We run bagging crews at feed mills and fertiliser stores, and build our own site equipment. Stacking by hand is now our slowest and most injury-prone job. We need a four-axis column robot that palletizes bags, with two pallet stations and the short conveyor it picks from.

1. Build 40 cells a year.
2. Handle one filled woven bag at a time, up to 50 kg. Sizes run from 490 x 660 to 500 x 800 mm, 150 to 185 mm thick.
3. Stack at least 300 bags an hour.
4. Fill two pallets, built with the cell, of 1,100 x 1,300 mm, up to 1,000 kg each, with stacks up to 1,600 mm above the floor.
5. Our fork truck takes pallets out on the side opposite the infeed. Its forks are 50 mm thick and 1,400 mm long.
6. Bags arrive lengthwise at 380 mm above the floor.
7. Fit 5.7 x 6.3 m inside the fence, including everything that swings, under a 3.9 m ceiling.
8. Weigh no more than 2,300 kg without bags, with no site lift over 900 kg. The concrete floor may be drilled.
9. Run on 400 V three-phase, 7 kW, and air at 6 bar.
10. Keep hold of the bag and let no axis drop if power or air fails.
11. Work two shifts a day in abrasive dust.
12. Let our crews replace motors, bearings, belts and chains on site without cutting or welding.
13. Keep materials and bought parts under 30,000 euros a cell.

Our shop is a plate and tube fabricator with a small machine room. The mill takes nothing over 600 mm, and there is no budget for moulds or casting patterns.

## Design

**What the pallets ask of the column**

I put the column in the middle, a pallet on each side and the conveyor in front. The stations stand 1,530 mm from the axis. In a centred four-bag layer the farthest bag centre lies at 1,855 mm; a layer set 45 mm outwards needs 1,898. So the wrist must reach 1,900 mm. Full pallets leave to the rear, which limits the base there: the rear beam is 1,880 mm long, and each pallet passes its end with 40 mm to spare.

The worst load is a 50 kg bag at full reach. I estimate the gripper at 45 kg, the trolley at 15 and the carriage with its arm at 165. That is 110 kg at 1.9 m and 165 kg at about 0.95 m, or 3.6 kN·m on the mast.

**Reaching out without moving the arm**

The whole arm could slide through its carriage. It would then have to pass beside the mast, and the reach drive would push well over 200 kg. A trolley inside a fixed arm leaves 110 kg to move. It also keeps the mechanism out of the height between arm and bag, which would otherwise lengthen the mast.

A 0.75 kW servo on a 10:1 reducer drives a T10 belt on 20-tooth pulleys. At 3,000 rpm that gives 1.0 m/s. The rated thrust is 670 N, so the trolley can accelerate at 670/110 = 6 m/s².

**Lifting**

Stroke is 1,600 mm at 600 mm/s. A screw of 20 mm lead would turn at 1,800 rpm over that length, in dust, and carry the full weight. I choose two 10B chains over 24-tooth sprockets, with a counterweight inside the mast. The weight is a steel block of 290 x 580 x 150 mm, or 198 kg. Against 275 kg of loaded arm the drive holds only 77 kg, about 760 N. A 3.1 kW servo through 20:1 is rated at 4,300 N at the chains, which leaves plenty for acceleration. Each chain breaks at 22 kN, so one alone holds the arm's 2.7 kN eight times over.

The mast is a 300 x 350 x 8 tube, large enough for the weight to run in. With the arm at the top its bending moves the wrist about 0.4 mm: 3.6 kN·m over 1.9 m, with a second moment of area of 1.5 x 10⁸ mm⁴. The carriage runs on two size 35 rails, with blocks 255 mm apart in height and 270 mm across. Static tilt puts about 6 kN on a block. A full-speed slew stop adds about 14 kN on average, against a 49.5 kN rating.

**Turning**

External ring teeth would run in the dust, so I take a sealed ball ring with 86 inner teeth and put its pinion inside the ring. A 2.3 kW servo, a 25:1 reducer and the 18-tooth pinion give 119:1, which is 75°/s and 1,400 N·m rated. Inertia at full reach is about 110 x 1.9², plus 165 for the arm and 35 for the mast, near 600 kg·m². The drive reaches full speed in 0.6 s. With the drive off, each end stop must take about 510 J, and its damper is rated at 650 J.

The wrist is a 0.4 kW servo on an 80:1 hollow strain-wave gear. Bag and gripper come to roughly 8 kg·m², and 63 N·m turns them at 8 rad/s². It needs no brake because its axis is vertical.

**Holding a soft, leaking bag**

Suction leaks through woven cloth, and side clamps let a loose bag sag. I carry it from below on two jaws of ten 14 mm stainless fingers. Their 88 mm pitch matches the conveyor: 50 mm rollers leave 38 mm gaps, so a finger has 12 mm each side. The near conveyor side is notched to let the fingers through.

A 63 mm air cylinder shuts each jaw. Its rated 1,570 N on an effective lever of 69 mm gives 109 N·m. I estimate that bag, press plate and the reach drive's rated thrust together try to open the jaw with 104 N·m. That is thin, though full 6 bar gives 130. An 80 mm cylinder must replace it, set further out to clear the end bar: (80/63)² times as strong, it gives 176 N·m, or 210 at full 6 bar, twice the load at rated thrust. It is 20 mm wider, so its axis moves from 42 to at least 52 mm off the end bar and bends the rear pivots 1.6 x 52/42, or twice, as hard. These pivots, the jaw shafts and their cross pins have still to be worked out for it. A hard stop would open even that jaw. Stopping the reach in 30 mm takes 1.0²/(2 x 0.03), or 17 m/s², against 6 at rated thrust; the bag's centre hangs 0.19 m below the jaw pivots, so 50 x 11 x 0.19 adds 105 N·m to the 104. I therefore set the drives to stop the reach in 85 mm and the slew in 16°, which keeps the braking of each under 6 m/s² at the bag. Turning also throws the bag outwards at 1.31² x 1.9, or 3.3 m/s². When both brake at once it comes to as much as √((5.9 + 3.3)² + 5.8²), or 10.9 m/s². That adds 50 x 4.9 x 0.19, or 47 N·m, and the 151 needs the 80 mm cylinder too. Piloted check valves trap the air if a hose bursts. A rubber-faced plate presses the bag from above, since both ends of the gripper are open. Three 20 mm rings on each side-plate post set the gripper for bags from 145 to 205 mm thick.

**Seats too large for our mill**

At 40 cells a year castings can't repay their patterns, so the structure is laser-cut plate and sawn tube, welded. The difficulty is flat seats. The pedestal top is 700 mm square and the mast over 2.5 m long, and sending both out for machining would eat into the cost limit. I cast these seats in steel-filled epoxy instead: 2 mm under the ring and mast foot, 3 mm under the lift rails, set against a ground master.

The arm's floor is a separate 12 mm plate, because a welded arm could not be ground as easily. Both rail seats are ground in one holding, by an outside shop because the plate is 1.73 m long, and the plate is then screwed between the webs. Light gripper parts are 6061 aluminium, cut from plate and bar. The 800 fingers a year are rod with one bend.

**Dust, cables and hoses**

The rail blocks have wipers, bellows cover the mast face above the arm, and a 1.5 mm steel hood covers the arm. The rails below the carriage and the trolley's slot in the arm's floor stay open. Lines enter through the front base beam. They lie in a loose coil between two glands, which takes up the 330° of slew. A duct and a hanging loop lead to the arm, and an energy chain follows the trolley. A rotary union with twelve slip rings keeps the wrist from twisting hose or cable.

**Building and servicing it**

The base is levelled and anchored first. The pedestal follows with its slew drive and ring, then the mast, which is set plumb while its seat cures. Carriage, counterweight and top drive come next, then chains, arm, trolley and gripper. The gripper is piped and tried on a bench.

A rear opening of 480 x 150 mm gives access to the slew servo. Its shaft reaches 90 mm into the reducer and only 58 mm is free below it, so the mast has to come off and the pedestal be raised before it can be drawn. Two hand holes reach the counterweight's chain pins, and a bar through the mast props the weight meanwhile. Notches in the mast foot give a key access to the ring screws as the mast turns.

**Check against the request**

- Volume: met in the choice of processes; nothing needs a mould or pattern. The shop hours for 40 cells aren't worked out yet.
- Bags: sizes met, as the shut fingers leave 526 mm across and their rows are 806 mm long; thickness met, from 145 to 205 mm. The 50 kg hold is missed when power fails and the brake alone stops the reach in 60 mm: that takes 1.0²/(2 x 0.06), or 8.3 m/s², against 6 at rated thrust. So 50 x 2.3 x 0.19 adds 22 N·m to the 104, and the 126 is more than the 109 of the 63 mm cylinders. If the arm is turning as well, its brake stops the slew in 15°, or at 6.2 m/s² at the bag. With the outward throw the two come to as much as √((8.3 + 3.3)² + 6.2²), or 13.2 m/s², so 50 x 7.2 x 0.19 adds 68 N·m and makes it 172. The 176 of the 80 mm ones is too close to that, as the lift's braking isn't counted. Lower slew and reach speeds with a bag must be worked out, and the hold is to be tested with these cylinders, with both axes moving.
- Rate: to be tested. For the top layer I add 0.5 s to close, 2.35 up, 1.9 round, 0.5 to open, 1.9 back and 2.35 down. With a second for settling that is 10.5 s, or about 340 an hour. The lower speeds with a bag may add 1.5 s at most.
- Stack height: met. With the arm at the top, the opening fingers clear anything up to 1,869 mm.
- Pallet load and forks: load met, fork access met if the truck is no wider than 1,100 mm, and to be tested. I have yet to ask its width; a wider one needs a shorter rear beam. The pallets are welded from steel tube with a 2 mm wall. At 1,000 kg on the forks the worst tube sees about 160 N/mm², where S235 yields at 235, and there is 65 mm under the stringers. The forks must reach the far cross tube, 1,270 mm in; 1,400 does if the truck can close to 130 mm from the pallet. Floor rails that ran 200 mm past the pallet could stop it at 1,200 mm, so they end level with the pallet. The truck then drives in beside the rear beam, which a width of 1,100 mm clears by 40 mm, as the pallet does.
- Infeed height: met, 380 mm.
- Space: met. The open gripper sweeps about 2.55 m from the axis, so the cell needs 5.1 x 5.6 m, and it stands about 3,500 mm high.
- Mass: met by estimate for what is drawn, open for the whole cell. I budgeted 1,900 kg, and the pieces add up to nearer 1,990. The cabinet, the fence and the parts still to be added aren't in that; together they must stay within the other 310 kg. The base with pedestal, outer ring and slew drive is about 770 kg, and can be lifted in two parts.
- Supply: met on average. The motors' ratings total 6.6 kW before losses, but steady lifting takes only 760 N x 0.6 m/s, or 0.5 kW. At their peak ratings lift and slew alone would take 10 x 0.6 + 3.5 x 1.31, or 10.6 kW, so the drives must be limited to keep the whole cell within 7 kW. The peaks are to be tested.
- Power or air failure: the 50 kg hold is missed with the 63 mm cylinders, as shown under bags. Slew, lift and reach have spring brakes, and the jaw valves keep their position. The lift's brake holds 20 x 20/0.061, or 6.6 kN, against 760 N, so the arm doesn't drop. To be tested with a full bag.
- Dust: to be tested over two shifts, with the open lower rails and the arm's slot as the weak places. Both need covers, not yet designed.
- Site replacement: met. Nothing has to be cut or welded, though the slew servo needs the mast off and the pedestal raised.
- Cost: not costed; the parts list must be priced against the 30,000 euros before release. Cast seats, welded plate, chains and catalogue drives serve it.

Some weak spots remain. Opening fingers swing about 56 mm below the bag, so beside a neighbour 185 mm high a bag must drop about 240 mm. That is to be tried with full bags; if they burst, another way of letting go must be worked out, as shorter fingers would save about 40 mm at most. The wrist bearing is rated at 580 N·m. I estimate that a reach stop in 30 mm would take 530 of it; the brake's 60 mm takes half that, and the drive's 85 mm less. At full speed the end dampers ask more: 530 x 30/14, or 1,140, over the reach's 14 mm, and about 750 on the slew. Both dampers need longer strokes, to be worked out for the bearing and the jaws; the reach's may lengthen the arm. The lift has no separate fall latch; it relies on two chains and one brake. Spring-closed, air-opened clamps on the lift rails must hold twice the arm's 2.7 kN whenever someone enters the fence. Their size, their place on the carriage and their valve have still to be worked out. Reach has only 2 mm left over the outermost bag, so the pallet rails must be set out from the arm.

**Open points**

Not yet in the model that follows:

- Stronger jaw cylinders with their pivots, rail clamps, longer end dampers, the dust covers, lower speeds with a bag and the drives' power limit: no release without them.

design.py (build123d, millimetres) builds the pieces and their assembly, and ends with product, the parts list, where each made piece names the folder of its shop programs. Its other words: bodies: what moves as one, the first standing still; joins: how the copies of a body hold; joints: a tree, each at 0 in the pose drawn; stops: copies that meet at the end of a range; loops: pins that close a linkage; couples: gears, screws, belts and cables; cables: drawn only; order: each copy with the way it comes from, and how far; show: about six seconds of the product at work; stands: false if it is held, hung or bolted down; mounted: what a wall, door or bench holds; slings: cloth or cord fast to two bodies; yearly: how many are made in a year; spec: the ratings, loads, sizes and flows of such a product; drives: what moves each axis; tools: tool points with their payload. Part 1 of 6:

FILE: design.py
"""Four-axis column bag palletizer with its two pallet stations and pick-up conveyor."""
import math
from functools import cache

from build123d import *


X, Y, Z = Vector(1, 0, 0), Vector(0, 1, 0), Vector(0, 0, 1)
ON_BASE = (Align.CENTER, Align.CENTER, Align.MIN)
HANGING = (Align.CENTER, Align.CENTER, Align.MAX)
SIDES = (-1, 1)


def grid(xs, ys):
    return [(x, y) for x in xs for y in ys]


def corners(dx, dy, x=0, y=0):
    return grid((x - dx / 2, x + dx / 2), (y - dy / 2, y + dy / 2))


def polar(radius, angle, x=0, y=0):
    return x + radius * math.cos(math.radians(angle)), y + radius * math.sin(math.radians(angle))


def bolt_circle(diameter, count, start=0, x=0, y=0):
    return [polar(diameter / 2, start + k * 360 / count, x, y) for k in range(count)]


def row(count, pitch, middle=0):
    return [middle + (k - (count - 1) / 2) * pitch for k in range(count)]


# Threads (M18 is the sensors' fine thread) and fits
PITCH = {3: 0.5, 4: 0.7, 5: 0.8, 6: 1, 8: 1.25, 10: 1.5, 12: 1.75, 16: 2, 18: 1}
TAP_DRILL = {3: 2.5, 4: 3.3, 5: 4.2, 6: 5, 8: 6.8, 10: 8.5, 12: 10.2, 16: 14, 18: 17}
CLEAR = {3: 3.4, 4: 4.5, 5: 5.5, 6: 6.6, 8: 9, 10: 11, 12: 13.5, 16: 17.5}
NUT_H = {6: 5.2, 12: 10.8, 16: 14.8}
WASHER = {10: (20, 10.5, 2), 16: (30, 17, 3)}  # outside, bore, thickness
LEAD_IN = 0.5
SLIP = 0.04  # play of a spigot in its bore, taken off the spigot
RUN = 0.1  # running gap inside bought units
SKIM = 0.5  # ground off a plate where rails or their blocks seat
# Pedestal and mast are too large for the mill. Their seats are cast after welding in steel-filled epoxy, which takes up the weldments' bow:
# under the ring and the mast as they stand level and plumb on shims, and on both rail pads against one ground master
RING_CHOCK_T, RAIL_CHOCK_T, RAIL_SHOULDER = 2, 3, 3
VENT = 7
SENSOR_M, SENSOR_L, SENSOR_GAP, SENSOR_NUT = 18, 50, 4, (24, 4)  # set to half of their range, on steel; lock nut across flats, height

# Base: an H of box beams
FOOT_H, SOLE_T, SOLE_LIP = 16, 12, 45
BEAM_H, BEAM_W, BEAM_WALL = 250, 150, 6
BASE_X, BASE_Y, REAR_X = 1010, 1100, 940  # the pallets leave past the ends of the rear beam
BASE_TOP = FOOT_H + SOLE_T + BEAM_H
BEAM_Z = BASE_TOP - BEAM_H / 2
CROSS_Y = BASE_Y - BEAM_W / 2
CROSS_L, REAR_L = 2 * (BASE_X - BEAM_WALL), 2 * (REAR_X - BEAM_WALL)
SPINE_X, SPINE_L = 350, 2 * (BASE_Y - BEAM_W)
TIE_Y, TIE_L = 400, 2 * SPINE_X - BEAM_H
SOLE_HOLE_Y = -(BEAM_W + SOLE_LIP) / 2
SOLE_FEET = grid(row(2, 1180), [SOLE_HOLE_Y])
SOLE_ANCHORS, ANCHOR_HOLE = grid(row(5, 450), [SOLE_HOLE_Y]), 18
BASE_CABLE_WAY, BASE_CABLE_D = (-60, 30), 50  # along the cross beam, above its middle
SEAT_X, SEAT_W, SEAT_T = 385, BEAM_H, 20  # a pad bridges both webs of its spine beam
SEAT_BOLTS, SEAT_RELIEF = grid([SEAT_X - SPINE_X], row(3, 290)), 20  # tap and bolt run out into the beam

# Pedestal
FLANGE_W, FLANGE_T, FLANGE_OPENING = 840, 15, 600
PEDESTAL_W, PEDESTAL_WALL, PEDESTAL_TOP = 680, 8, 568
TOP_W, TOP_T = 700, 25
FLANGE_Z = BASE_TOP + SEAT_T
WALL_H = PEDESTAL_TOP - TOP_T - FLANGE_Z - FLANGE_T
WALL_Z = FLANGE_Z + FLANGE_T + WALL_H / 2
FLANGE_BOLTS = grid((-SEAT_X, SEAT_X), [y for _, y in SEAT_BOLTS])
GLAND_HOLE, PLUG_HOLE = 50, 32
HATCH_W, HATCH_H, HATCH_T, HATCH_LAP = 540, 200, 2, 25  # hatch at the rear, wide enough for the slew servo
HATCH_SCREWS = grid(row(3, HATCH_W / 2 - 15), row(2, HATCH_H - HATCH_LAP))
CENTRE_WAY = 100
BASE_BOX, ARM_BOX = (200, 120, 80), (110, 100, 60)  # terminal boxes
BOX_EAR, BOX_EAR_T, SOCKET_L = 14, 3, 6
# Keyed sockets on a box: the side, the place along it, the height, the cable's diameter
BASE_SOCKETS = {"power in": (-X, 3, 25, 20), "signals in": (-X, 3, 55, 20),
                "slew home": (-X, -40, 55, 5), "slew limit 1": (-X, -40, 35, 5), "slew limit 2": (-X, -40, 15, 5),
                "slew power": (X, 20, 55, 12), "slew encoder": (X, 20, 25, 8), "earth": (X, -40, 15, 4),
                "arm trunk": (Y, -20, 60, 15), "lift power": (Y, 20, 60, 12), "lift encoder": (Y, 45, 60, 8),
                "upper limit": (Y, 60, 60, 5), "lower limit": (Y, 75, 60, 5), "mast earth": (Y, -50, 60, 4)}
# The lines rise through two glands, one in the base and one in the mast's foot, and lie in a loose coil between them
RISER_R, AIR_MAIN_D = 28, 10
RISER_ANGLES = {name: 360 / 7 * k - 40 for k, name in enumerate(
    ("arm trunk", "lift encoder", "lower limit", "upper limit", "mast earth", "lift power", "air"))}
RISERS = {name: polar(RISER_R, angle) for name, angle in RISER_ANGLES.items()}
COIL_R, COIL_TURNS, COIL_Z = 68, 2, (115, 555)  # each line is 1 m long between the glands: 165 degrees a metre at the slew's ends
GLAND_PLATE_Z, GLAND_PLATE_W, GLAND_PLATE_T = 100, 140, 10
BASE_EARTH, MAST_EARTH, EARTH_LUG_L, EARTH_LUG_T, CRIMP_D = (190, 40), (15, 138), 18, 1, 5  # earth screws and their ring lugs

# Slew: four-point ball ring with inner teeth
RING_D, RING_RACE, RING_H, RING_STEP = 690, 571, 80, 10
RING_BOLTS, FOOT_BOLTS = bolt_circle(646, 20, 9), bolt_circle(510, 20, 9)
RING_Z, RING_SINK = PEDESTAL_TOP + RING_CHOCK_T, 17
RING_DOWELS, FOOT_DOWELS = bolt_circle(646, 2, 126), bolt_circle(510, 2, 54)
DOWEL_D, DOWEL_L, DOWEL_DEPTH = 12, 45, 20
MODULE, RING_TEETH, PINION_TEETH, BACKLASH = 5, 86, 18, 0.3
PINION_Y = MODULE * (RING_TEETH - PINION_TEETH) / 2
PINION_W, PINION_Z, PINION_BORE = 55, RING_Z + 14, 40
PINION_KEY, KEYWAY_R = (12, 8, 50), 0.5  # DIN 6885 A
PINION_WASHER_D, PINION_WASHER_T = 60, 6
SLEW_RATIO, SLEW_FLANGE, SLEW_PILOT, SLEW_BODY_L = 25, 142, 130, 175  # planetary reducer, size 142
SLEW_SERVO = (130, 290)  # frame, length with its brake
SLEW_BOLTS = bolt_circle(165, 4, 45)
ADAPTER_W, ADAPTER_L, ADAPTER_T, ADAPTER_WINDOW = 240, 180, 20, 160
ADAPTER_BOLTS, ADAPTER_DOWELS = corners(200, 130), grid(row(2, 200), [0])
ADAPTER_Z = PEDESTAL_TOP - TOP_T - ADAPTER_T
SLEW_RANGE = [-30, 300]
# Slew stop: a lug behind the mast meets a damper on the pedestal's rear corner 1 degree past each end
SLEW_LUG_ANGLE, SLEW_STOP_R, SLEW_STOP_Z = 90, 390, 695
STOP_ANGLE = SLEW_LUG_ANGLE + sum(SLEW_RANGE) / 2 - 180
STOP_W, STOP_TAB, STOP_T, STOP_HEIGHTS, STOP_SCREWS = 120, 34, 60, (50, 85, 160), row(2, 84)  # heights of the foot, the tab's root and its top
SLEW_LUG_T, SLEW_LUG_Z = 40, (663, 745)
# Elastomer dampers: diameter, height, stud, stud length. At full speed the slew brings 510 J, the lift 175 J and the reach 52 J
SLEW_BUFFER, LIFT_BUFFER, REACH_BUFFER = (65, 54, 12, 16), (50, 45, 8, 16), (34, 30, 6, 10)
REACH_OVERRUN = 14  # the reach dampers' stroke
FLAG_R, FLAG_D, FLAG_L, FLAG_LEAD = 100, 20, 53, 6  # a switch sees the flag from that many degrees away
SLEW_SWITCHES = [polar(FLAG_R, angle) for angle in (180, SLEW_RANGE[0] - FLAG_LEAD, SLEW_RANGE[1] + FLAG_LEAD)]  # home and both limits
GREASE_WAY, GREASE_WAY_D = (197, 0), 50  # over the ring's teeth, to see and grease the mesh

# Mast
MAST_X, MAST_Y, MAST_WALL = 300, 350, 8
MAST_FOOT_D, MAST_FOOT_T = 640, 25
FOOT_NOTCHES, FOOT_NOTCH_D = RING_BOLTS[2:5:2], 28  # a key reaches each ring screw as the mast turns
MAST_FOOT_Z = RING_Z + RING_H + RING_STEP + RING_CHOCK_T
MAST_Z, MAST_TOP = MAST_FOOT_Z + MAST_FOOT_T, 3278
FACE_X = -MAST_X / 2
GUSSET_L, GUSSET_H, GUSSET_T, GUSSET_Y = 115, 140, 12, 150
MAST_FLANGE_T, CAP_T, CAP_FRONT, CAP_REAR, CAP_W, CAP_R = 12, 15, -250, 180, 400, 30
CAP_Z = MAST_TOP + MAST_FLANGE_T
CAP_SCREWS = grid(row(3, 120, 10), row(2, 376)) + grid([165], row(2, 260))
CAP_CABLE_WAY, CAP_CABLE_D = (90, 140), 50
FACE_HOLES = grid([60], row(8, 80, 1060))
PAD_W, PAD_T, LIFT_RAIL_Y = 40, 10, 135
LIFT_SEAT = PAD_T + RAIL_CHOCK_T
LIFT_RAIL_L, LIFT_RAIL_Z = 2560, 1985
# Profile rails by size: rail width, height, waist, hole pitch, screw, counterbore and its depth
RAIL = {35: (34, 29, 25, 80, 8, 14, 12), 25: (23, 22, 16.6, 60, 6, 11, 9)}
# Their blocks: height over the rail's seat, gap under it, width, length, steel length, hole spacing, thread depth
BLOCK = {35: (55, 7.5, 70, 112, 80, 50, 12), 25: (40, 5.5, 48, 84, 58, 35, 8)}
LIFT_RAIL_HOLES = row(LIFT_RAIL_L // RAIL[35][3], RAIL[35][3])
DUCT_X, DUCT_W, DUCT_D, DUCT_WALL, DUCT_Z0, DUCT_Z1 = 35, 50, 30, 2, 800, 3235
DUCT_SCREWS = row(3, 1050, 1950)
DUCT_INLET_Z, DUCT_OUTLET_Z, DUCT_TOP_WAY_Z = 755, 2070, 3170
DUCT_INLET_D, DUCT_WAY_D, GROMMET_LIP = 60, 36, 2
FILTER_Y, FILTER_Z, FILTER_SCREWS = -100, 965, grid(row(2, 70), [0])
HAND_HOLE_Z, HAND_HOLE_D = 3080, 90  # in the rear wall, one at each chain pin of the weight
LID_W, LID_H, LID_T, LID_SCREWS = 300, 130, 3, corners(270, 100)
LIMIT_Y = 20
NIPPLE_AT, NIPPLE_THREAD = (-115, 2900), (8, 7)  # in the side wall, over the track of the weight's shoes
AIR_WAY, SENSOR_WAYS, SMALL_WAY_D = (-20, 790), grid([LIMIT_Y], (810, 3200)), 20  # in the rear and the front wall
BELLOWS_FOLDS, BELLOWS_DEPTH, BELLOWS_FRONT, BELLOWS_W, BELLOWS_CLOTH = 27, 30, -240, 376, 1.2

# Arm and carriage; heights in the arm count from its underside
ARM_Z, ARM_H, ARM_W, NOSE_X = 1370, 355, 280, -2000
NOSE_H, NOSE_SLOPE, NOSE_CAP_H = 180, 53, 130
LIFT_RANGE = [-600, 1000]
CARRIAGE_T, CARRIAGE_LIP = 20 - SKIM, 10
CARRIAGE_BACK = FACE_X - LIFT_SEAT - BLOCK[35][0]
ROOT_X = CARRIAGE_BACK - CARRIAGE_T
LIFT_BLOCKS = grid(row(2, 2 * LIFT_RAIL_Y), (50, 305))
LIFT_BLOCK_SCREWS = [p for y, z in LIFT_BLOCKS for p in corners(BLOCK[35][5], BLOCK[35][5], y, z)]
ROOT_T, ROOT_SCREWS, ROOT_DOWELS = 15, grid(row(2, 144), (35, 120, 190, 305)), grid([0], (60, 280))
HARNESS_SLOT, HARNESS_SLOT_L, HARNESS_SLOT_W = (-88, 236), 76, 28
LUG_L, LUG_W, LUG_T, LUG_Z = 58, 190, 20, 330  # chain lug behind the carriage
RIB_H, RIB_T, RIB_Y = 70, 10, 40
TOP_STOP_L, TOP_STOP_W, TOP_STOP_T = 56, 96, 20
TOP_STOP_Z = ARM_Z + LUG_Z + LUG_T + LIFT_RANGE[1] + LIFT_BUFFER[1]
TOP_BUFFER = (-30, 0)
FOOT_STOP_X, FOOT_STOP_L, FOOT_STOP_W = -207, 88, 50
FOOT_STOP_H = ARM_Z - CARRIAGE_LIP + LIFT_RANGE[0] - LIFT_BUFFER[1] - MAST_Z
FOOT_STOP_SCREWS, FOOT_BUFFER = grid([28], row(2, 26)), (-18, 0)
BRACKET_T, BRACKET_H, BRACKET_Z, BRACKET_Y, BRACKET_END = 6, 75, 230, -279, 71
BRACKET_SCREWS, BRACKET_BLOCK = grid([-160], (242, 262)), (30, 25)  # a block clamps the bracket's foot: width, thickness
LOOP_D, LOOP_X, LOOP_Y, LOOP_TOP, LOOP_BOTTOM = 26, (-105, 40), (-195, -253), 2150, 1100  # the rising leg passes outside the fixed one
HOLDER_L, HOLDER_W, HOLDER_T, HOLDER_SCREWS = 62, 20, 20, row(2, 46)  # one half of a conduit clamp
MAST_HOLDER_Z = 2050

# Lift drive: twin 10B chains over the head shaft to a counterweight in the mast
CHAIN_PITCH, CHAIN_ROLLER, SPROCKET_TEETH, SPROCKET_T = 15.875, 10.16, 24, 9
SPROCKET_R = CHAIN_PITCH / 2 / math.sin(math.pi / SPROCKET_TEETH)
SPROCKET_HUB_D, SPROCKET_L = 64, 29
HEAD_X, HEAD_H, CHAIN_Y = -121, 95, 80
HEAD_Z = CAP_Z + CAP_T + HEAD_H
CHAIN_X = (HEAD_X - SPROCKET_R, HEAD_X + SPROCKET_R)
CHAIN_WAY = 32
CHAIN_LINKS = (103, SPROCKET_TEETH // 2, 56)  # as drawn: up from the arm, over the sprocket, down to the weight
CHAIN_END = 14  # links at each anchor that never reach the sprocket
CHAIN_INNER, CHAIN_LINK_W, CHAIN_OUTER, CHAIN_PLATE_H, CHAIN_PIN = 9.65, 13.3, 16.6, 14.7, 5.08  # ISO 606 10B-1
LIFT_RATIO, LIFT_BOX, LIFT_BOX_W, LIFT_NECK, LIFT_SERVO = 20, 70, 100, 96, (180, 200)
LIFT_BOX_BOLTS = corners(90, 70)
TORQUE_X, TORQUE_T, TORQUE_PAD, TORQUE_WASHER = -91, 12, (36, 12.5), (37, 13, 3)  # the reducer rides on its shaft; its torque arm lies between two pads
TORQUE_PAD_H = HEAD_H - LIFT_BOX - TORQUE_T
HEAD_SHAFT_D, HEAD_SHAFT_L, HEAD_KEY = 35, 200, (10, 8, 170)  # DIN 6885 A
HEAD_BEARING = (30, 62, 16)  # 6206-2RS
CHEEK_Y, CHEEK_T, CHEEK_H, CHEEK_FRONT, CHEEK_REAR = 98, 20, 175, -111, 74  # front and rear of the head shaft
CHEEK_WINDOW = (-72, 5, 30, 100)  # middle, width, height
CHEEK_FOOT_SCREWS, CHEEK_TOP_SCREWS, CHEEK_FRONT_SCREWS = (-70, 5, 60), (-85, 55), (-60, -5, 50)
COVER_D, COVER_T, COVER_RELIEF, COVER_SCREWS = 92, 6, 50, bolt_circle(78, 4, 45)
HEAD_PLATE_T = 8
WEIGHT_W, WEIGHT_H, WEIGHT_T, WEIGHT_TOP = 290, 580, 150, 2450
GUIDE_T, GUIDE_PLAY, GUIDE_SHOE, GUIDE_SCREWS = 15, 1, 50, corners(80, 240)  # the guides are cut to the tube's measured bore
GUIDE_WASHER = (30, 10.5, 2.5)  # ISO 7093, M10
ANCHOR_STEM, ANCHOR_HEAD, ANCHOR_PIN, ANCHOR_DEPTH = 70, 30, 23, 32
PROP_Z = WEIGHT_TOP - WEIGHT_H - GUIDE_T - LIFT_RANGE[0] - PLUG_HOLE / 2  # with the arm down, a bar of 30 through both walls carries the weight for service
LIMIT_LEAD = 40  # the weight slides past a limit switch this far before the arm meets its upper or lower buffer
LIMITS = grid([LIMIT_Y], (WEIGHT_TOP - WEIGHT_H - LIFT_RANGE[1] + LIMIT_LEAD, WEIGHT_TOP - LIFT_RANGE[0] - LIMIT_LEAD))

# Arm frame under the hood
HOOD_T, HOOD_GAP, HOOD_PAD = 1.5, 1.5, (20, 2)  # foam washers fill the gap at each screw
WEB_T, NOSE_T, NOSE_PLATE_H = 6, 12, 165
FLOOR_Z, FLOOR_T, FLOOR_GAP, RAIL_SEAT_W = 3, 12, 1, 40  # the floor is finished by itself, and screwed in between the webs
FLOOR_TOP = FLOOR_Z + FLOOR_T
RAIL_SEAT_Z = FLOOR_TOP - SKIM
FLOOR_SCREWS = grid(row(12, 150, -1120), [FLOOR_Z + FLOOR_T / 2])
FRAME_Y = ARM_W / 2 - HOOD_T - HOOD_GAP
INNER_Y = FRAME_Y - WEB_T
FRAME_X0, FRAME_X1 = NOSE_X + HOOD_T + NOSE_T, ROOT_X - ROOT_T
WEB_WINDOWS, WEB_WINDOW = grid(row(4, 290, -1135), [165]), (230, 150)
PULLEY_WINDOW = 90
HOOD_SCREWS = grid(row(6, 330, -1130), [40]) + grid([-268], row(3, 100, 220))
NOSE_SCREWS = grid(row(3, 90), [146])
TIE_BARS, TIE_BAR_D = grid(row(5, 310, -1180), [328]), 30
SLOT_W = 116

# Reach: T10 belt from a geared servo at the root to an idler in the nose
WRIST_X, REACH_MIN, REACH_MAX = -1220, 700, 1900
REACH_RANGE = [REACH_MIN + WRIST_X, REACH_MAX + WRIST_X]
REACH_RAIL_L, REACH_RAIL_X, REACH_RAIL_Y = 1440, -1258, 98
REACH_RAIL_HOLES = row(REACH_RAIL_L // RAIL[25][3], RAIL[25][3])
RAIL_PIN = (6, 16)  # the master rail is pushed against a row of pins, and the other is set by the trolley
RAIL_PINS = grid(row(4, 420, REACH_RAIL_X), [(RAIL[25][0] + RAIL_PIN[0]) / 2 - REACH_RAIL_Y])
# Toothed belts: pitch, pulley teeth, width, tooth height, back thickness, pitch line over the land
T10, T5 = (10, 20, 32, 2.5, 2, 0.93), (5, 40, 16, 1.2, 1, 0.43)
PULLEY_R = T10[0] * T10[1] / math.tau
PULLEY_FLANGE_D, PULLEY_RIM = 70, 2
BELT_Y, DRIVE_X, IDLER_X = 95, -360, -1920
TROLLEY_Z, TROLLEY_T = RAIL_SEAT_Z + BLOCK[25][0], 15
TROLLEY_TOP = TROLLEY_Z + TROLLEY_T
TROLLEY_FRONT, TROLLEY_REAR, TROLLEY_Y = FRAME_X0 + REACH_BUFFER[1] + REACH_MAX, 228, 125
TONGUE_X, TONGUE_Y = TROLLEY_FRONT - REACH_BUFFER[1] + REACH_OVERRUN + 0.5, 70  # between the front dampers, round the wrist gear
REACH_BLOCKS = grid((-5, 105), row(2, 2 * REACH_RAIL_Y))
REACH_BLOCK_SCREWS = [p for x, y in REACH_BLOCKS for p in corners(BLOCK[25][5], BLOCK[25][5], x, y)]
CLAMP_X, CLAMP_L, CLAMP_W, CLAMP_BASE_T, CLAMP_T = 190, 70, 60, 20, 10
CLAMP_SCREWS = corners(40, 46)
BELT_Z = TROLLEY_TOP + CLAMP_BASE_T + PULLEY_R - T10[5] + T10[4]
REACH_RATIO, REACH_BOX, REACH_NECK, REACH_PILOT, REACH_SHAFT_D, REACH_SERVO = 10, 90, 62, 60, 20, (80, 165)
REACH_BOLTS = bolt_circle(84, 4, 45)
REACH_KEY, REACH_KEY_DEPTH, REACH_KEYWAY_OVER = (6, 6, 45), 3.5, 2.8  # DIN 6885 A
REACH_FLAG, REACH_FLAG_AT, REACH_FLAG_SCREWS, REACH_LEAD = (50, 24, 20), (200, -112), grid(row(2, 26), [0]), 15  # steel; it slides under the switches
REACH_SWITCHES = [REACH_FLAG_AT[0] - end + way * (REACH_FLAG[0] / 2 - REACH_LEAD) for end, way in ((REACH_MIN, 1), (REACH_MAX, -1))]
SWITCH_LUG_W, SWITCH_LUG_T, SWITCH_LUG_Z = 32, 6, 106
DRIVE_PLATE_W, DRIVE_PLATE_H, DRIVE_PLATE_T, DRIVE_PLATE_Y, DRIVE_PLATE_SCREWS = 116, 163, 12, 58, row(3, 44)
REAR_STOP_X, REAR_STOP_H, REAR_STOP_T = -REACH_MIN + TROLLEY_REAR + REACH_BUFFER[1], 65, 12
SLIDE_FRONT, SLIDE_REAR, SLIDE_H, SLIDE_T, SLIDE_SCREWS = -20, 85, 50, 15, grid([55], row(2, 24))
IDLER_SLEEVE_L, JACK_GAP, JACK_LUG = 47, 13, (20, 30, 12)
ARM_BOX_AT = (-400, 275)
# Energy chain: its lower run lies on a shelf along the cable web, and a post on the trolley draws its upper run
DRAG_W, DRAG_H, DRAG_WALL, DRAG_R, DRAG_Y, DRAG_Z = 44, 26, 3, 55, -105, 185
DRAG_FIXED, DRAG_MOVING, DRAG_STRAIGHT, DRAG_LINK, DRAG_TAB, DRAG_SCREWS = -1170, 130, 640, 20, 30, grid([18], row(2, 24))
DRAG_BOW = (DRAG_FIXED + WRIST_X + DRAG_MOVING - DRAG_STRAIGHT) / 2
SHELF_X, SHELF, SHELF_Z = (-1810, -530), (50, 25, 3), DRAG_Z - DRAG_H / 2
SHELF_SCREWS = grid((-1760, -1425, -1135, -845, -555), [SHELF_Z - 15])
DRIVER_AT, DRIVER_POST, DRIVER_SCREWS, DRIVER_T = (195, -55), (40, 20), grid(row(2, 22), [0]), 8
DRIVER_TOP = DRAG_Z + 2 * DRAG_R - DRAG_H / 2
DRIVER_H = DRIVER_TOP - DRIVER_T - TROLLEY_TOP
ARM_SOCKETS = {"trunk": (X, 35, INNER_Y + HARNESS_SLOT[0], 15), "reach power": (X, -10, 25, 8), "reach encoder": (X, -36, 25, 6),
               "reach home": (Y, 35, 19, 5), "reach limit": (Y, 15, 19, 5), "trolley": (Y, -25, 20, 22)}

# Wrist: hollow strain wave unit, size 32, belted to its servo; its bearing takes 580 N m; a stop by the brake asks 265, one by the reach dampers 1,140
WRIST_ANGLE, WRIST_RATIO, WRIST_SERVO, WRIST_MOTOR_X = 17, 80, (60, 115), 120
WAVE_FLANGE_D, WAVE_FLANGE_T, WAVE_BODY_D, WAVE_DEPTH = 142, 10, 110, 33
WAVE_OUT_D, WAVE_OUT_Z, WAVE_SHAFT_D, WAVE_BORE, WAVE_IN_D, WAVE_IN_Z = 96, 25, 45, 36, 52, 39
WAVE_BOLTS, WAVE_OUT_BOLTS, WAVE_IN_BOLTS = bolt_circle(128, 12, 15), bolt_circle(72, 12), bolt_circle(44, 6)
WRIST_PILOT, WRIST_SHAFT_D, WRIST_SHAFT_L, WRIST_BOLTS = 50, 14, 30, bolt_circle(70, 4, 45)
WRIST_PULLEY_L = T5[2] + 2 * PULLEY_RIM + 2
SPACER_D, SPACER_L, SPACERS = 16, 48, corners(70, 96)
MOTOR_PLATE_L, MOTOR_PLATE_W, MOTOR_PLATE_T = 100, 120, 8
HUB_D, HUB_BORE, HUB_WEB, HUB_RECESS, HUB_FLANGE_D, HUB_FLANGE_T, HUB_SPIGOT_D, HUB_SPIGOT_H = 106, 84, 10, 3, 150, 14, 100, 4
TOOL_Z = 1340
HUB_L = ARM_Z + TROLLEY_Z - WAVE_OUT_Z - TOOL_Z
TOOL_BOLTS, TOOL_DOWEL = bolt_circle(125, 6, 30), (62.5, 0)  # bolt circle of ISO 9409-1-125-6-M10
LINER_D, LINER_BORE, LINER_L, LINER_SEAT_D, LINER_SEAT_T = 32, 24, 120, 25, 2  # it stands on a shoulder in the hub
LINER_Z = HUB_L - HUB_WEB + LINER_SEAT_T
# A rotary union with slip rings rides on the liner, so the wrist twists no lead; its fork stands on a pin in the motor plate
UNION_D, UNION_H, UNION_COLLAR, UNION_PIN, UNION_FORK_T = 60, 89, (44, 14), (-41, 0), 2
UNION_Z = TOOL_Z + LINER_Z + LINER_L - UNION_COLLAR[1] - ARM_Z

# Gripper: u across the bag, v along it, heights from the tool face
HEAD_U, HEAD_V, HEAD_T, HEAD_WALL, HEAD_WALL_H, HEAD_COVER_T = 300, 260, 12, 20, 58, 1.5
BEAM_U = (HEAD_U - HEAD_WALL) / 2
HEAD_SCREWS, FRAME_SCREWS, HEAD_COVER_SCREWS = row(2, 120), row(2, 200), row(2, 30)
AIR_WAY_D = 36
TOOL_RECESS, TOOL_WAY, TOOL_WAY_V = HUB_SPIGOT_H + 0.5, (30, 16), 32
DECK_WINDOW, KEY_WAY_D, GRIP_DOWEL = (132, 84), 18, (6, 24)  # a key reaches the six flange screws through the deck
DECK_T, BAR_H, GRIP_BEAM_W, GRIP_BEAM_L, END_BAR_T, END_BAR_L = 8, 45, 30, 480, 20, 610
DECK_Z = -HEAD_T - HEAD_WALL_H - DECK_T
BAR_Z = DECK_Z - BAR_H
END_V = (GRIP_BEAM_L + END_BAR_T) / 2
END_SCREWS = row(2, 23)
JAW_U, JAW_SWING, JAW_SHAFT_D = 250, 60, 20
PILLOW_H, PILLOW_L, PILLOW_FOOT, PILLOW_BOLTS = 28, 100, 10, row(2, 80)  # UP004
JAW_Z = BAR_Z - PILLOW_H
FINGER_PITCH = 88
SWING_V, SWING_T, BOSS_D, CROSS_PIN = 2 * FINGER_PITCH, 20, 44, 6
FINGER_OUT, FINGER_DROP, FINGER_L, FINGER_D, FINGER_R, FINGER_TIP = 20, 271, 180, 14, 28, 2
FINGERS = row(10, FINGER_PITCH)
BLEND_R = 12  # inside corners of swing arm and lever
FINGER_BAR_L, FINGER_BAR_W, FINGER_BAR_H, SWING_L = 830, 30, 35, 154
LEVER_R, LEVER_END_D, CYLINDER_V, EYE_W, EYE_D, PIVOT_D = 80, 30, 302, 21, 42, 16  # eyes MP6 and AP6 of ISO 15552
PIVOT_L, PIVOT_BORE, COLLAR_D, ROD_COLLAR = EYE_W + 1, 10.5, 26, 2
JAW_STROKE = 2 * LEVER_R * math.sin(math.radians(JAW_SWING / 2))
LEVER_PIN = polar(LEVER_R, 90 - JAW_SWING / 2)
LEVER_V = CYLINDER_V - PIVOT_L / 2 - ROD_COLLAR
# ISO 15552. Shut, a jaw holds 109 N m at its rating; bag, press and the reach's rated thrust open it with 104
CYLINDER_BORE, CYLINDER_W, CYLINDER_SHORT, ROD_D = 63, 75, 330, 20
CYLINDER_PIVOT = (JAW_U + LEVER_PIN[0] - CYLINDER_SHORT - JAW_STROKE, JAW_Z + LEVER_PIN[1])
REAR_COLLAR = CYLINDER_V - PIVOT_L / 2 - END_V - END_BAR_T / 2
JAW_SHAFT_ENDS = (-265, LEVER_V + 2)
POST_U, POST_D, POST_L = 170, 20, 88
POST_RING_L, POST_RINGS = 20, 3  # each ring that is moved to the top of the end bar makes room for a bag 20 thicker: 145 to 205
POST_END = BAR_Z - POST_RINGS * POST_RING_L - POST_L
SIDE_PLATE_L, SIDE_PLATE_T, SIDE_FLAT, SIDE_SKIRT, SIDE_ANGLE = 560, 2, (-15, 22), 50, 40
PRESS_BODY, PRESS_STROKE, PRESS_HEAD_T, PRESS_SCREWS = (110, 46, 165), 125, 12, corners(60, 28)  # from 215 to 90 above the fingers
PRESS_U, PRESS_V, PRESS_T, PRESS_PAD_T = 220, 300, 3, 6
VALVES, VALVE_V, VALVE_SCREWS = (130, 50, 42), 98, grid(row(2, 114), [0])
BAG_SENSOR_AT = (40, -95)

# Pallet stations and bags; the right station mirrors the left one, within the arm's reach
STATION_X, PALLET_X, PALLET_Y, PALLET_MID_Y = 1530, 1100, 1300, -210
TRACK_W, TRACK_WALL, TRACK_L, TRACK_GAUGE, TRACK_MID_Y = 120, 6, 1320, 1000, -220  # the rails end level with the pallet, so the truck can close on it
RUNNER_W, RUNNER_H, PALLET_POST_H, SLAT_W, SLAT_H, PALLET_WALL, SLATS = 60, 30, 65, 50, 25, 2, 11
RUNNER_X, PALLET_POST_Y = row(3, (PALLET_X - RUNNER_W) / 2), row(3, (PALLET_Y - RUNNER_W) / 2)
END_RAIL_L = RUNNER_X[2] - RUNNER_W
STRINGER_Z = TRACK_W + RUNNER_H + PALLET_POST_H
PALLET_TOP = STRINGER_Z + RUNNER_H + SLAT_H
PALLET_STOP = (45, 60, 6)
BAG_X, BAG_Y, BAG_H, TOP_BAG_H, STACK_SHIFT = 490, 660, 98, 150, -45
CARRIED_BAG = (500, 800, 145)
LAYERS = (4, 5)

# Conveyor
CONVEYOR_X0, CONVEYOR_X1, CONVEYOR_T, CONVEYOR_Y0, CONVEYOR_Z0, CONVEYOR_H = -435, 290, 5, -1160, 235, 140
CONVEYOR_W, CONVEYOR_X = CONVEYOR_X1 - CONVEYOR_X0, (CONVEYOR_X0 + CONVEYOR_X1) / 2
ROLLER_COUNT, ROLLER_D, ROLLER_Z, ROLLER_MARGIN, SPINDLE_D = 22, 50, 355, 30, 14
CONVEYOR_L = (ROLLER_COUNT - 1) * FINGER_PITCH + 2 * ROLLER_MARGIN
CONVEYOR_Y = CONVEYOR_Y0 - CONVEYOR_L / 2
ROLLER_Y = row(ROLLER_COUNT, -FINGER_PITCH, CONVEYOR_Y)
NOTCH_W, NOTCH_H = 38, 70
DRUM_D, FLAT_BELT_T, FLAT_BELT_W, FLAT_BELT_X = 60, 3, 60, -130
DRUM_Z, DRUM_Y = ROLLER_Z - ROLLER_D / 2 - FLAT_BELT_T - DRUM_D / 2, (ROLLER_Y[2], ROLLER_Y[-1])
BED_L, BED_BAR_W, BED_BAR_T = 1580, 40, 20
BED_BAR_Y = [ROLLER_Y[k] - FINGER_PITCH / 2 for k in (6, 12)]
BED_Z = DRUM_Z + DRUM_D / 2 - SLAT_H
EYE_X, EYE_Z = -270, BED_Z + 3
ROLLER_SET, BELT_TAKE_UP = 4, 16  # slots: each roller is set down onto the belt, and the tail drum tightens it
LEG_W, LEG_WALL, LEG_Z, LEG_PLATE_T, LEG_Y = 60, 3, 60, 10, (-1215, -2900)
BEARER_H = 25
CONVEYOR_EARTH = (80 - CONVEYOR_L / 2, 20)
RAIL_L = 14 * FINGER_PITCH + ROLLER_MARGIN
# The guides lay each bag on PICK_X, where the near fingers pass through the comb and the open far fingers stay 25 inside the far side
PICK_X, BAG_WAY = -140, CARRIED_BAG[0] + 10
BAG_GUIDE_T, BAG_GUIDE_H, BAG_GUIDE_Z, BAG_GUIDE_Y, BAG_GUIDE_L, FLARE_L, FLARE_ANGLE = 3, 100, 435, -2440, 440, 200, 20
STAY_Y, STAY_D, STAY_L = [ROLLER_Y[k] - FINGER_PITCH / 2 for k in (15, 18)], 16, (100, 240)
STAY_POST_W, STAY_POST_T, STAY_POST_H = 30, 20, 225
# A free roller between two slotted uprights flattens the bag
UPRIGHT_Y, UPRIGHT_W, UPRIGHT_H, UPRIGHT_T, UPRIGHT_SLOT = ROLLER_Y[16] - FINGER_PITCH / 2, 70, 470, 6, (535, 660)
FLATTENER_D, FLATTENER_W = 90, CONVEYOR_W + 2 * CONVEYOR_T
FLATTENER_Z = ROLLER_Z + ROLLER_D / 2 + CARRIED_BAG[2] + FLATTENER_D / 2


# ---------------------------------------------------------------- features used by many pieces

def face(origin, normal, along):
    return Plane(origin, x_dir=along, z_dir=normal)


def holes(points, diameter):
    """Round holes in the open sketch."""
    with Locations(*points):
        Circle(diameter / 2, mode=Mode.SUBTRACT)


def drilled(plane, points, diameter, depth=None):
    with Locations(*[plane.location * Pos(*p) for p in points]):
        Hole(diameter / 2, depth)


def tapped(plane, points, size, depth):
    """Blind threads, drilled three pitches deeper."""
    drilled(plane, points, size, depth)
    drilled(plane, points, TAP_DRILL[size], depth + 3 * PITCH[size])


def span(x0, x1, y0, y1, radius=0, mode=Mode.ADD):
    """A rectangle between its edges, in the open sketch."""
    with Locations(((x0 + x1) / 2, (y0 + y1) / 2)):
        if radius:
            RectangleRounded(x1 - x0, y1 - y0, radius, mode=mode)
        else:
            Rectangle(x1 - x0, y1 - y0, mode=mode)


def rod(diameter, z0, z1, mode=Mode.ADD):
    """A round step on the z axis of the open part."""
    with Locations((0, 0, z0)):
        Cylinder(diameter / 2, z1 - z0, align=ON_BASE, mode=mode)


def rims(part, diameter, *heights):
    """The circular edges of that diameter at those heights."""
    return [e for e in part.edges().filter_by(GeomType.CIRCLE)
            if abs(2 * e.radius - diameter) < 1e-3 and any(abs(e.arc_center.Z - z) < 1e-3 for z in heights)]


def box_tube(width, height, wall, length):
    """Hollow section along z, about its middle."""
    with BuildPart() as tube:
        with BuildSketch():
            RectangleRounded(width, height, 2 * wall)
            RectangleRounded(width - 2 * wall, height - 2 * wall, wall, mode=Mode.SUBTRACT)
        extrude(amount=length / 2, both=True)
    return tube.part


def vented_tube(width, height, wall, length):
    with BuildPart() as tube:
        add(box_tube(width, height, wall, length))
        drilled(face((0, -height / 2, 0), -Y, X), [(0, 0)], VENT, wall + 1)
    return tube.part


def bent_strip(middle_line, thickness, width):
    """Sheet bent at one thickness' inner radius, its width along z."""
    with BuildPart() as strip:
        with BuildSketch():
            with BuildLine():
                FilletPolyline(*middle_line, radius=1.5 * thickness)
            trace(line_width=thickness)
        extrude(amount=width / 2, both=True)
    return strip.part


def gear_outline(teeth, tip, root, thinner):
    """Involute teeth of 20 degrees, one of them on +x; under the base circle the flank is the path of the hob's rounded corner."""
    pitch, pressure = MODULE * teeth / 2, math.radians(20)
    base, thick = pitch * math.cos(pressure), math.pi * MODULE / 2 - thinner
    involute = lambda r: math.tan(math.acos(base / r)) - math.acos(base / r)
    start, corner = max(base, root), thick / 2 + (pitch - root) * math.tan(pressure)
    flank = [(r, thick / (2 * pitch) + involute(pitch) - involute(r)) for r in (start + (tip - start) * (k / 5) ** 1.5 for k in range(6))]
    curves = [flank]
    if root < base:
        rolled = [(math.sqrt(base ** 2 - root ** 2) * k / 5, MODULE / 10 * (1 - k / 5)) for k in range(5)]
        curves.append([(math.hypot(root, y), (corner + rounding + y) / pitch - math.atan2(y, root)) for y, rounding in rolled] + flank[:1])
    top, foot = (math.degrees(angle) for angle in (flank[-1][1], curves[-1][0][1]))
    edges = []
    for k in range(teeth):
        a, b = k * 360 / teeth, (k + 1) * 360 / teeth
        edges += [Edge.make_spline([Vector(polar(r, a + side * math.degrees(half))) for r, half in curve]) for side in SIDES for curve in curves]
        edges.append(Edge.make_three_point_arc(polar(tip, a - top), polar(tip, a), polar(tip, a + top)))
        edges.append(Edge.make_three_point_arc(polar(root, a + foot), polar(root, (a + b) / 2), polar(root, b - foot)))
    return Face(Wire.combine(edges)[0])


def key_bar(key):
    """A parallel key: length along z, height along x from its underside."""
    width, height, length = key
    with BuildPart() as bar:
        with BuildSketch(Plane.YZ):
            SlotOverall(length, width, rotation=90)
        extrude(amount=height)
    return bar.part


KEY_DEPTH, KEYWAY_OVER = 5, 3.3  # DIN 6885 for shafts of 30 to 44


def keyed_bore(diameter, key):
    """Bore and keyway in the open sketch."""
    Circle(diameter / 2, mode=Mode.SUBTRACT)
    span(0, diameter / 2 + KEYWAY_OVER, -key[0] / 2, key[0] / 2, mode=Mode.SUBTRACT)


# ---------------------------------------------------------------- base and pedestal

@cache
def make_cross_beam():
    with BuildPart() as beam:
        add(box_tube(BEAM_W, BEAM_H, BEAM_WALL, CROSS_L))
        drilled(face((BEAM_W / 2, 0, 0), X, Y), [BASE_CABLE_WAY[::-1]], BASE_CABLE_D)
    return beam.part


def make_rear_beam():
    return vented_tube(BEAM_W, BEAM_H, BEAM_WALL, REAR_L)


@cache
def make_spine_beam():
    with BuildPart() as beam:
        add(vented_tube(BEAM_H, BEAM_H, BEAM_WALL, SPINE_L))
        drilled(face((0, BEAM_H / 2, 0), Y, X), SEAT_BOLTS, SEAT_RELIEF, BEAM_WALL + 1)
    return beam.part


@cache
def make_tie_beam():
    return vented_tube(BEAM_W, BEAM_H, BEAM_WALL, TIE_L)


@cache
def make_beam_cap():
    with BuildPart() as cap:
        with BuildSketch():
            RectangleRounded(BEAM_W, BEAM_H, 2 * BEAM_WALL)
        extrude(amount=BEAM_WALL)
    return cap.part


def sole(half):
    with BuildPart() as plate:
        with BuildSketch():
            span(-half, half, -BEAM_W / 2 - SOLE_LIP, BEAM_W / 2, 10)
            holes(SOLE_ANCHORS, ANCHOR_HOLE)
            holes(SOLE_FEET, 16)
        extrude(amount=SOLE_T)
    return plate.part


def make_sole_plate():
    return sole(BASE_X)


def make_rear_sole():
    return sole(REAR_X)


@cache
def make_seat_pad():
    with BuildPart() as pad:
        with BuildSketch():
            Rectangle(SEAT_W, FLANGE_W - 40)
            holes(SEAT_BOLTS, 16)
        extrude(amount=SEAT_T)
    return pad.part


def make_gland_plate():
    with BuildPart() as plate:
        with BuildSketch() as outline:
            span(BEAM_H / 2 - SPINE_X, GLAND_PLATE_W / 2, -GLAND_PLATE_W / 2, GLAND_PLATE_W / 2)
            fillet(outline.vertices().group_by(Axis.X)[-1], 30)
            holes([(0, 0)], CENTRE_WAY)
        extrude(amount=GLAND_PLATE_T)
    return plate.part


def make_pedestal_flange():
    with BuildPart() as flange:
        with BuildSketch():
            RectangleRounded(FLANGE_W, FLANGE_W, 10)
            RectangleRounded(FLANGE_OPENING, FLANGE_OPENING, 40, mode=Mode.SUBTRACT)
            holes(FLANGE_BOLTS, CLEAR[16])
        extrude(amount=FLANGE_T)
    return flange.part


def make_pedestal_front():
    with BuildPart() as wall:
        with BuildSketch():
            Rectangle(PEDESTAL_W, WALL_H)
            holes([(0, 0)], GLAND_HOLE)
        extrude(amount=PEDESTAL_WALL)
    return wall.part


def make_pedestal_rear():
    with BuildPart() as wall:
        with BuildSketch():
            Rectangle(PEDESTAL_W, WALL_H)
            RectangleRounded(HATCH_W - 2 * HATCH_LAP - 10, HATCH_H - 2 * HATCH_LAP, 20, mode=Mode.SUBTRACT)
            holes(HATCH_SCREWS, 6)
        extrude(amount=PEDESTAL_WALL)
    return wall.part


def make_pedestal_left():
    with BuildPart() as wall:
        with BuildSketch():
            Rectangle(PEDESTAL_W - 2 * PEDESTAL_WALL, WALL_H)
            holes([(0, 0)], PLUG_HOLE)
        extrude(amount=PEDESTAL_WALL)
    return wall.part


def box_screws(size, x=0, y=0):
    return grid(row(2, size[0] + 2 * BOX_EAR, x), [y])


def make_pedestal_right():
    with BuildPart() as wall:
        with BuildSketch():
            Rectangle(PEDESTAL_W - 2 * PEDESTAL_WALL, WALL_H)
            holes(box_screws(BASE_BOX) + [BASE_EARTH], 5)
        extrude(amount=PEDESTAL_WALL)
    return wall.part


TOP_DOWELS = [(x, y + PINION_Y) for x, y in ADAPTER_DOWELS]
POST_SCREWS = [polar(s, STOP_ANGLE + 90, *polar(SLEW_STOP_R, STOP_ANGLE)) for s in STOP_SCREWS]


def make_pedestal_top():
    with BuildPart() as plate:
        with BuildSketch():
            RectangleRounded(TOP_W, TOP_W, 6)
            holes([(0, 0)], CENTRE_WAY)
            with Locations((0, PINION_Y)):
                RectangleRounded(ADAPTER_WINDOW, ADAPTER_WINDOW, 15, mode=Mode.SUBTRACT)
            holes(RING_BOLTS, 16)
            holes([(x, y + PINION_Y) for x, y in ADAPTER_BOLTS], 12)
            holes(RING_DOWELS + TOP_DOWELS, DOWEL_D)  # reamed in one jig, they set the mesh's centre distance
            holes(POST_SCREWS, CLEAR[16])
            holes(SLEW_SWITCHES, SENSOR_M)
        extrude(amount=TOP_T)
    return plate.part


def make_hatch():
    with BuildPart() as hatch:
        with BuildSketch():
            RectangleRounded(HATCH_W, HATCH_H, 8)
            holes(HATCH_SCREWS, CLEAR[6])
            with GridLocations(20, 1, 19, 1):  # vents for the slew servo
                SlotOverall(80, 6, rotation=90, mode=Mode.SUBTRACT)
        extrude(amount=HATCH_T)
    return hatch.part


def make_slew_adapter():
    with BuildPart() as plate:
        with BuildSketch():
            RectangleRounded(ADAPTER_W, ADAPTER_L, 12)
            holes([(0, 0)], SLEW_PILOT)
            holes(SLEW_BOLTS, CLEAR[10])
            holes(ADAPTER_BOLTS, CLEAR[12])
            holes(ADAPTER_DOWELS, DOWEL_D)
        extrude(amount=ADAPTER_T)
        chamfer(rims(plate, SLEW_PILOT, 0) + rims(plate, DOWEL_D, ADAPTER_T), LEAD_IN)
    return plate.part


def make_slew_pinion():
    pitch = MODULE * PINION_TEETH / 2
    with BuildPart() as pinion:
        with BuildSketch():
            add(gear_outline(PINION_TEETH, pitch + MODULE, pitch - 1.25 * MODULE, BACKLASH))
            Circle(PINION_BORE / 2, mode=Mode.SUBTRACT)
        extrude(amount=PINION_W)
        chamfer(rims(pinion, PINION_BORE, 0, PINION_W), LEAD_IN)
        with BuildSketch():
            span(0, PINION_BORE / 2 + KEYWAY_OVER, -PINION_KEY[0] / 2, PINION_KEY[0] / 2, KEYWAY_R)
        extrude(amount=PINION_W, mode=Mode.SUBTRACT)
    return pinion.part


def make_pinion_washer():
    with BuildPart() as washer:
        with BuildSketch():
            Circle(PINION_WASHER_D / 2)
            holes([(0, 0)], CLEAR[12])
        extrude(amount=PINION_WASHER_T)
    return washer.part


def spacer(diameter, bore, length):
    with BuildPart() as sleeve:
        rod(diameter, 0, length)
        chamfer(sleeve.edges().filter_by(GeomType.CIRCLE), LEAD_IN)
        Hole(bore / 2)
    return sleeve.part


def make_home_flag():
    return spacer(FLAG_D, 13, FLAG_L)


def make_stop_post():
    foot, root, top = STOP_HEIGHTS
    with BuildPart() as post:
        with BuildSketch() as outline:
            half = [(STOP_W / 2, 0), (STOP_W / 2, foot), (STOP_TAB / 2, root), (STOP_TAB / 2, top)]
            Polygon(*half, *[(-x, y) for x, y in half[::-1]], align=None)
            fillet([v for v in outline.vertices() if 0 < v.Y < top], 6)
        extrude(amount=STOP_T)
        tapped(face((0, 0, STOP_T / 2), -Y, X), grid(STOP_SCREWS, [0]), 16, 30)
        drilled(face((0, SLEW_STOP_Z - PEDESTAL_TOP, STOP_T / 2), X, Y), [(0, 0)], SLEW_BUFFER[2])
    return post.part


# ---------------------------------------------------------------- mast and top drive

def make_mast_foot():
    with BuildPart() as foot:
        with BuildSketch():
            Circle(MAST_FOOT_D / 2)
            holes([(0, 0)], CENTRE_WAY)
            holes(FOOT_BOLTS, CLEAR[16])
            holes(FOOT_NOTCHES, FOOT_NOTCH_D)
            holes(FOOT_DOWELS, DOWEL_D)
            holes([GREASE_WAY], GREASE_WAY_D)
            holes([(FLAG_R, 0)], 12)
            holes([(FOOT_STOP_X + x, y) for x, y in FOOT_STOP_SCREWS], 8)
        extrude(amount=MAST_FOOT_T)
    return foot.part


def make_slew_lug():
    """Radius along x, height over the foot along y."""
    rim, tip, (low, high) = MAST_FOOT_D / 2 + 3, SLEW_STOP_R + SLEW_BUFFER[0] / 2, (z - MAST_Z for z in SLEW_LUG_Z)
    with BuildPart() as lug:
        with BuildSketch() as outline:
            Polygon((MAST_Y / 2, 0), (rim, 0), (rim + 20, low), (tip, low), (tip, high), (MAST_Y / 2, high), align=None)
            fillet(outline.vertices().group_by(Axis.X)[-1], 8)
        extrude(amount=SLEW_LUG_T)
    return lug.part


MAST_MID = (MAST_Z + MAST_TOP) / 2


def make_mast_tube():
    """About its middle; the planes on its faces count heights from the floor."""
    side = face((0, -MAST_Y / 2, -MAST_MID), -Y, X)
    front, rear = face((FACE_X, 0, -MAST_MID), X, Y), face((-FACE_X, 0, -MAST_MID), X, Y)
    wall = MAST_WALL + 1
    with BuildPart() as tube:
        add(box_tube(MAST_X, MAST_Y, MAST_WALL, MAST_TOP - MAST_Z))
        drilled(side, [(DUCT_X, DUCT_INLET_Z)], DUCT_INLET_D, wall)
        drilled(side, [(DUCT_X, DUCT_TOP_WAY_Z)], DUCT_WAY_D, wall)
        drilled(side, grid([DUCT_X], DUCT_SCREWS), 5, wall)
        drilled(side, [NIPPLE_AT], NIPPLE_THREAD[0], wall)
        drilled(front, LIMITS, SENSOR_M, wall)
        drilled(front, FACE_HOLES, VENT, wall)
        drilled(front, SENSOR_WAYS, SMALL_WAY_D, wall)
        drilled(front, grid(row(2, 2 * LIFT_RAIL_Y), [LIFT_RAIL_Z + z for z in LIFT_RAIL_HOLES]), CLEAR[8], wall)  # the pads' taps and screws run out here
        drilled(side, grid([LOOP_X[0] + x for x in HOLDER_SCREWS], [MAST_HOLDER_Z + HOLDER_T / 2]), 6, wall)
        for plane in (front, rear):
            drilled(plane, [(0, PROP_Z)], PLUG_HOLE, wall)
        drilled(rear, grid((-CHAIN_Y, CHAIN_Y), [HAND_HOLE_Z]), HAND_HOLE_D, wall)
        drilled(rear, [(y, HAND_HOLE_Z + z) for y, z in LID_SCREWS], 6, wall)
        drilled(rear, [AIR_WAY], SMALL_WAY_D, wall)
        drilled(rear, [(FILTER_Y + y, FILTER_Z + z) for y, z in FILTER_SCREWS], 6, wall)
    return tube.part


def make_mast_lid():
    with BuildPart() as lid:
        with BuildSketch():
            RectangleRounded(LID_W, LID_H, 15)
            holes(LID_SCREWS, CLEAR[6])
        extrude(amount=LID_T)
    return lid.part


PAD_EDGE = RAIL[35][0] / 2

@cache
def make_rail_pad():
    """About the rail's middle line."""
    with BuildPart() as pad:
        with BuildSketch():
            span(-LIFT_RAIL_L / 2, LIFT_RAIL_L / 2, PAD_EDGE - PAD_W, PAD_EDGE)
            holes(grid(LIFT_RAIL_HOLES, [0]), RAIL[35][4])
        extrude(amount=PAD_T)
    return pad.part


@cache
def make_gusset():
    with BuildPart() as gusset:
        with BuildSketch() as outline:
            Polygon((0, 0), (GUSSET_L, 0), (GUSSET_L, GUSSET_H / 2), (20, GUSSET_H), (0, GUSSET_H), align=None)
            fillet(outline.vertices().group_by(Axis.X)[-1].sort_by(Axis.Y)[-1], 60)
        extrude(amount=GUSSET_T)
    return gusset.part


def make_mast_flange():
    inner_x, inner_y = MAST_X / 2 - MAST_WALL, MAST_Y / 2 - MAST_WALL
    with BuildPart() as flange:
        with BuildSketch() as outline:
            span(FACE_X, CAP_REAR, -CAP_W / 2, CAP_W / 2)
            fillet(outline.vertices().group_by(Axis.X)[-1], CAP_R)
            span(CAP_FRONT, inner_x, -inner_y, inner_y, MAST_WALL, Mode.SUBTRACT)
            holes(CAP_SCREWS, 8)
        extrude(amount=MAST_FLANGE_T)
    return flange.part


def make_top_stop():
    with BuildPart() as lug:
        with BuildSketch():
            span(-TOP_STOP_L, 0, -TOP_STOP_W / 2, TOP_STOP_W / 2)
            holes([TOP_BUFFER], LIFT_BUFFER[2])
        extrude(amount=TOP_STOP_T)
    return lug.part


def make_foot_stop():
    with BuildPart() as block:
        Box(FOOT_STOP_L, FOOT_STOP_W, FOOT_STOP_H, align=ON_BASE)
        top = Plane.XY.offset(FOOT_STOP_H)
        drilled(top, FOOT_STOP_SCREWS, CLEAR[8])
        tapped(top, [FOOT_BUFFER], LIFT_BUFFER[2], LIFT_BUFFER[3] + 3)
    return block.part


CAP_UNDER_SCREWS = grid([HEAD_X + x for x in CHEEK_FOOT_SCREWS], row(2, 2 * CHEEK_Y + CHEEK_T))


def make_mast_cap():
    with BuildPart() as cap:
        with BuildSketch():
            span(CAP_FRONT, CAP_REAR, -CAP_W / 2, CAP_W / 2, CAP_R)
            holes(CAP_SCREWS, CLEAR[8])
            holes(CAP_UNDER_SCREWS, CLEAR[10])
            holes(grid(CHAIN_X, (-CHAIN_Y, CHAIN_Y)), CHAIN_WAY)
            holes([CAP_CABLE_WAY], CAP_CABLE_D)
            holes([MAST_EARTH], 5)
            holes([(HEAD_X + TORQUE_X, 0)], 12)
        extrude(amount=CAP_T)
    return cap.part


def make_torque_arm():
    """About the head shaft, under the reducer's foot."""
    with BuildPart() as arm:
        with BuildSketch():
            span(TORQUE_X - TORQUE_WASHER[0] / 2, LIFT_BOX - 10, -LIFT_BOX_W / 2, LIFT_BOX_W / 2, 15)
            holes(LIFT_BOX_BOLTS, CLEAR[10])
            holes([(TORQUE_X, 0)], 16)  # it floats round its screw
        extrude(amount=TORQUE_T)
    return arm.part


CHEEK_TOP = CHEEK_H - HEAD_H


@cache
def make_head_cheek():
    middle = CHEEK_T / 2
    with BuildPart() as cheek:
        with BuildSketch():
            span(CHEEK_FRONT, CHEEK_REAR, -HEAD_H, CHEEK_TOP)
            holes([(0, 0)], HEAD_BEARING[1])  # H7 seat of the 6206
            holes(COVER_SCREWS, 6)
            with Locations(CHEEK_WINDOW[:2]):
                RectangleRounded(*CHEEK_WINDOW[2:], 10, mode=Mode.SUBTRACT)
        extrude(amount=CHEEK_T)
        chamfer(rims(cheek, HEAD_BEARING[1], 0, CHEEK_T), LEAD_IN)
        tapped(face((0, -HEAD_H, middle), -Y, X), grid(CHEEK_FOOT_SCREWS, [0]), 10, 18)
        tapped(face((0, CHEEK_TOP, middle), Y, X), grid(CHEEK_TOP_SCREWS, [0]), 6, 14)
        tapped(face((CHEEK_FRONT, 0, middle), -X, Y), grid(CHEEK_FRONT_SCREWS, [0]), 6, 14)
    return cheek.part


HEAD_FRONT_SCREWS = grid(row(2, 2 * CHEEK_Y + CHEEK_T), CHEEK_FRONT_SCREWS)
HEAD_TOP_SCREWS = grid(CHEEK_TOP_SCREWS, row(2, 2 * CHEEK_Y + CHEEK_T))
HEAD_HALF = CHEEK_Y + CHEEK_T


def make_head_front():
    with BuildPart() as plate:
        with BuildSketch():
            span(-HEAD_HALF, HEAD_HALF, -HEAD_H, CHEEK_TOP)
            holes(HEAD_FRONT_SCREWS, CLEAR[6])
            with Locations((0, 35), (0, -45)):
                RectangleRounded(110, 55, 20, mode=Mode.SUBTRACT)
        extrude(amount=HEAD_PLATE_T)
    return plate.part


def make_head_roof():
    with BuildPart() as plate:
        with BuildSketch():
            span(CHEEK_FRONT - HEAD_PLATE_T, CHEEK_REAR, -HEAD_HALF, HEAD_HALF, 4)
            holes(HEAD_TOP_SCREWS, CLEAR[6])
        extrude(amount=HEAD_PLATE_T)
    return plate.part


COVER_SPIGOT = HEAD_HALF - HEAD_SHAFT_L / 2 - HEAD_BEARING[2]


@cache
def make_bearing_cover():
    with BuildPart() as cover:
        rod(COVER_D, 0, COVER_T)
        rod(HEAD_BEARING[1] - SLIP, -COVER_SPIGOT, 0)
        chamfer(rims(cover, COVER_D, COVER_T) + rims(cover, HEAD_BEARING[1] - SLIP, -COVER_SPIGOT), LEAD_IN)
        rod(COVER_RELIEF, -COVER_SPIGOT, 0, Mode.SUBTRACT)  # bears on the outer ring only
        drilled(Plane.XY, COVER_SCREWS, CLEAR[6])
    return cover.part


HEAD_SHAFT_END = HEAD_SHAFT_L / 2 + HEAD_BEARING[2]
HEAD_JOURNAL, HEAD_BODY = HEAD_BEARING[0] + 0.015, HEAD_SHAFT_D - 0.02  # m5 and g6


def make_head_shaft():
    with BuildPart() as shaft:
        rod(HEAD_BODY, -HEAD_SHAFT_L / 2, HEAD_SHAFT_L / 2)
        rod(HEAD_JOURNAL, -HEAD_SHAFT_END, HEAD_SHAFT_END)
        chamfer(rims(shaft, HEAD_JOURNAL, -HEAD_SHAFT_END, HEAD_SHAFT_END), 1)
        chamfer(rims(shaft, HEAD_BODY, -HEAD_SHAFT_L / 2, HEAD_SHAFT_L / 2), LEAD_IN)
        with Locations((HEAD_SHAFT_D / 2 - KEY_DEPTH, 0, 0)):
            add(key_bar(HEAD_KEY), mode=Mode.SUBTRACT)
    return shaft.part
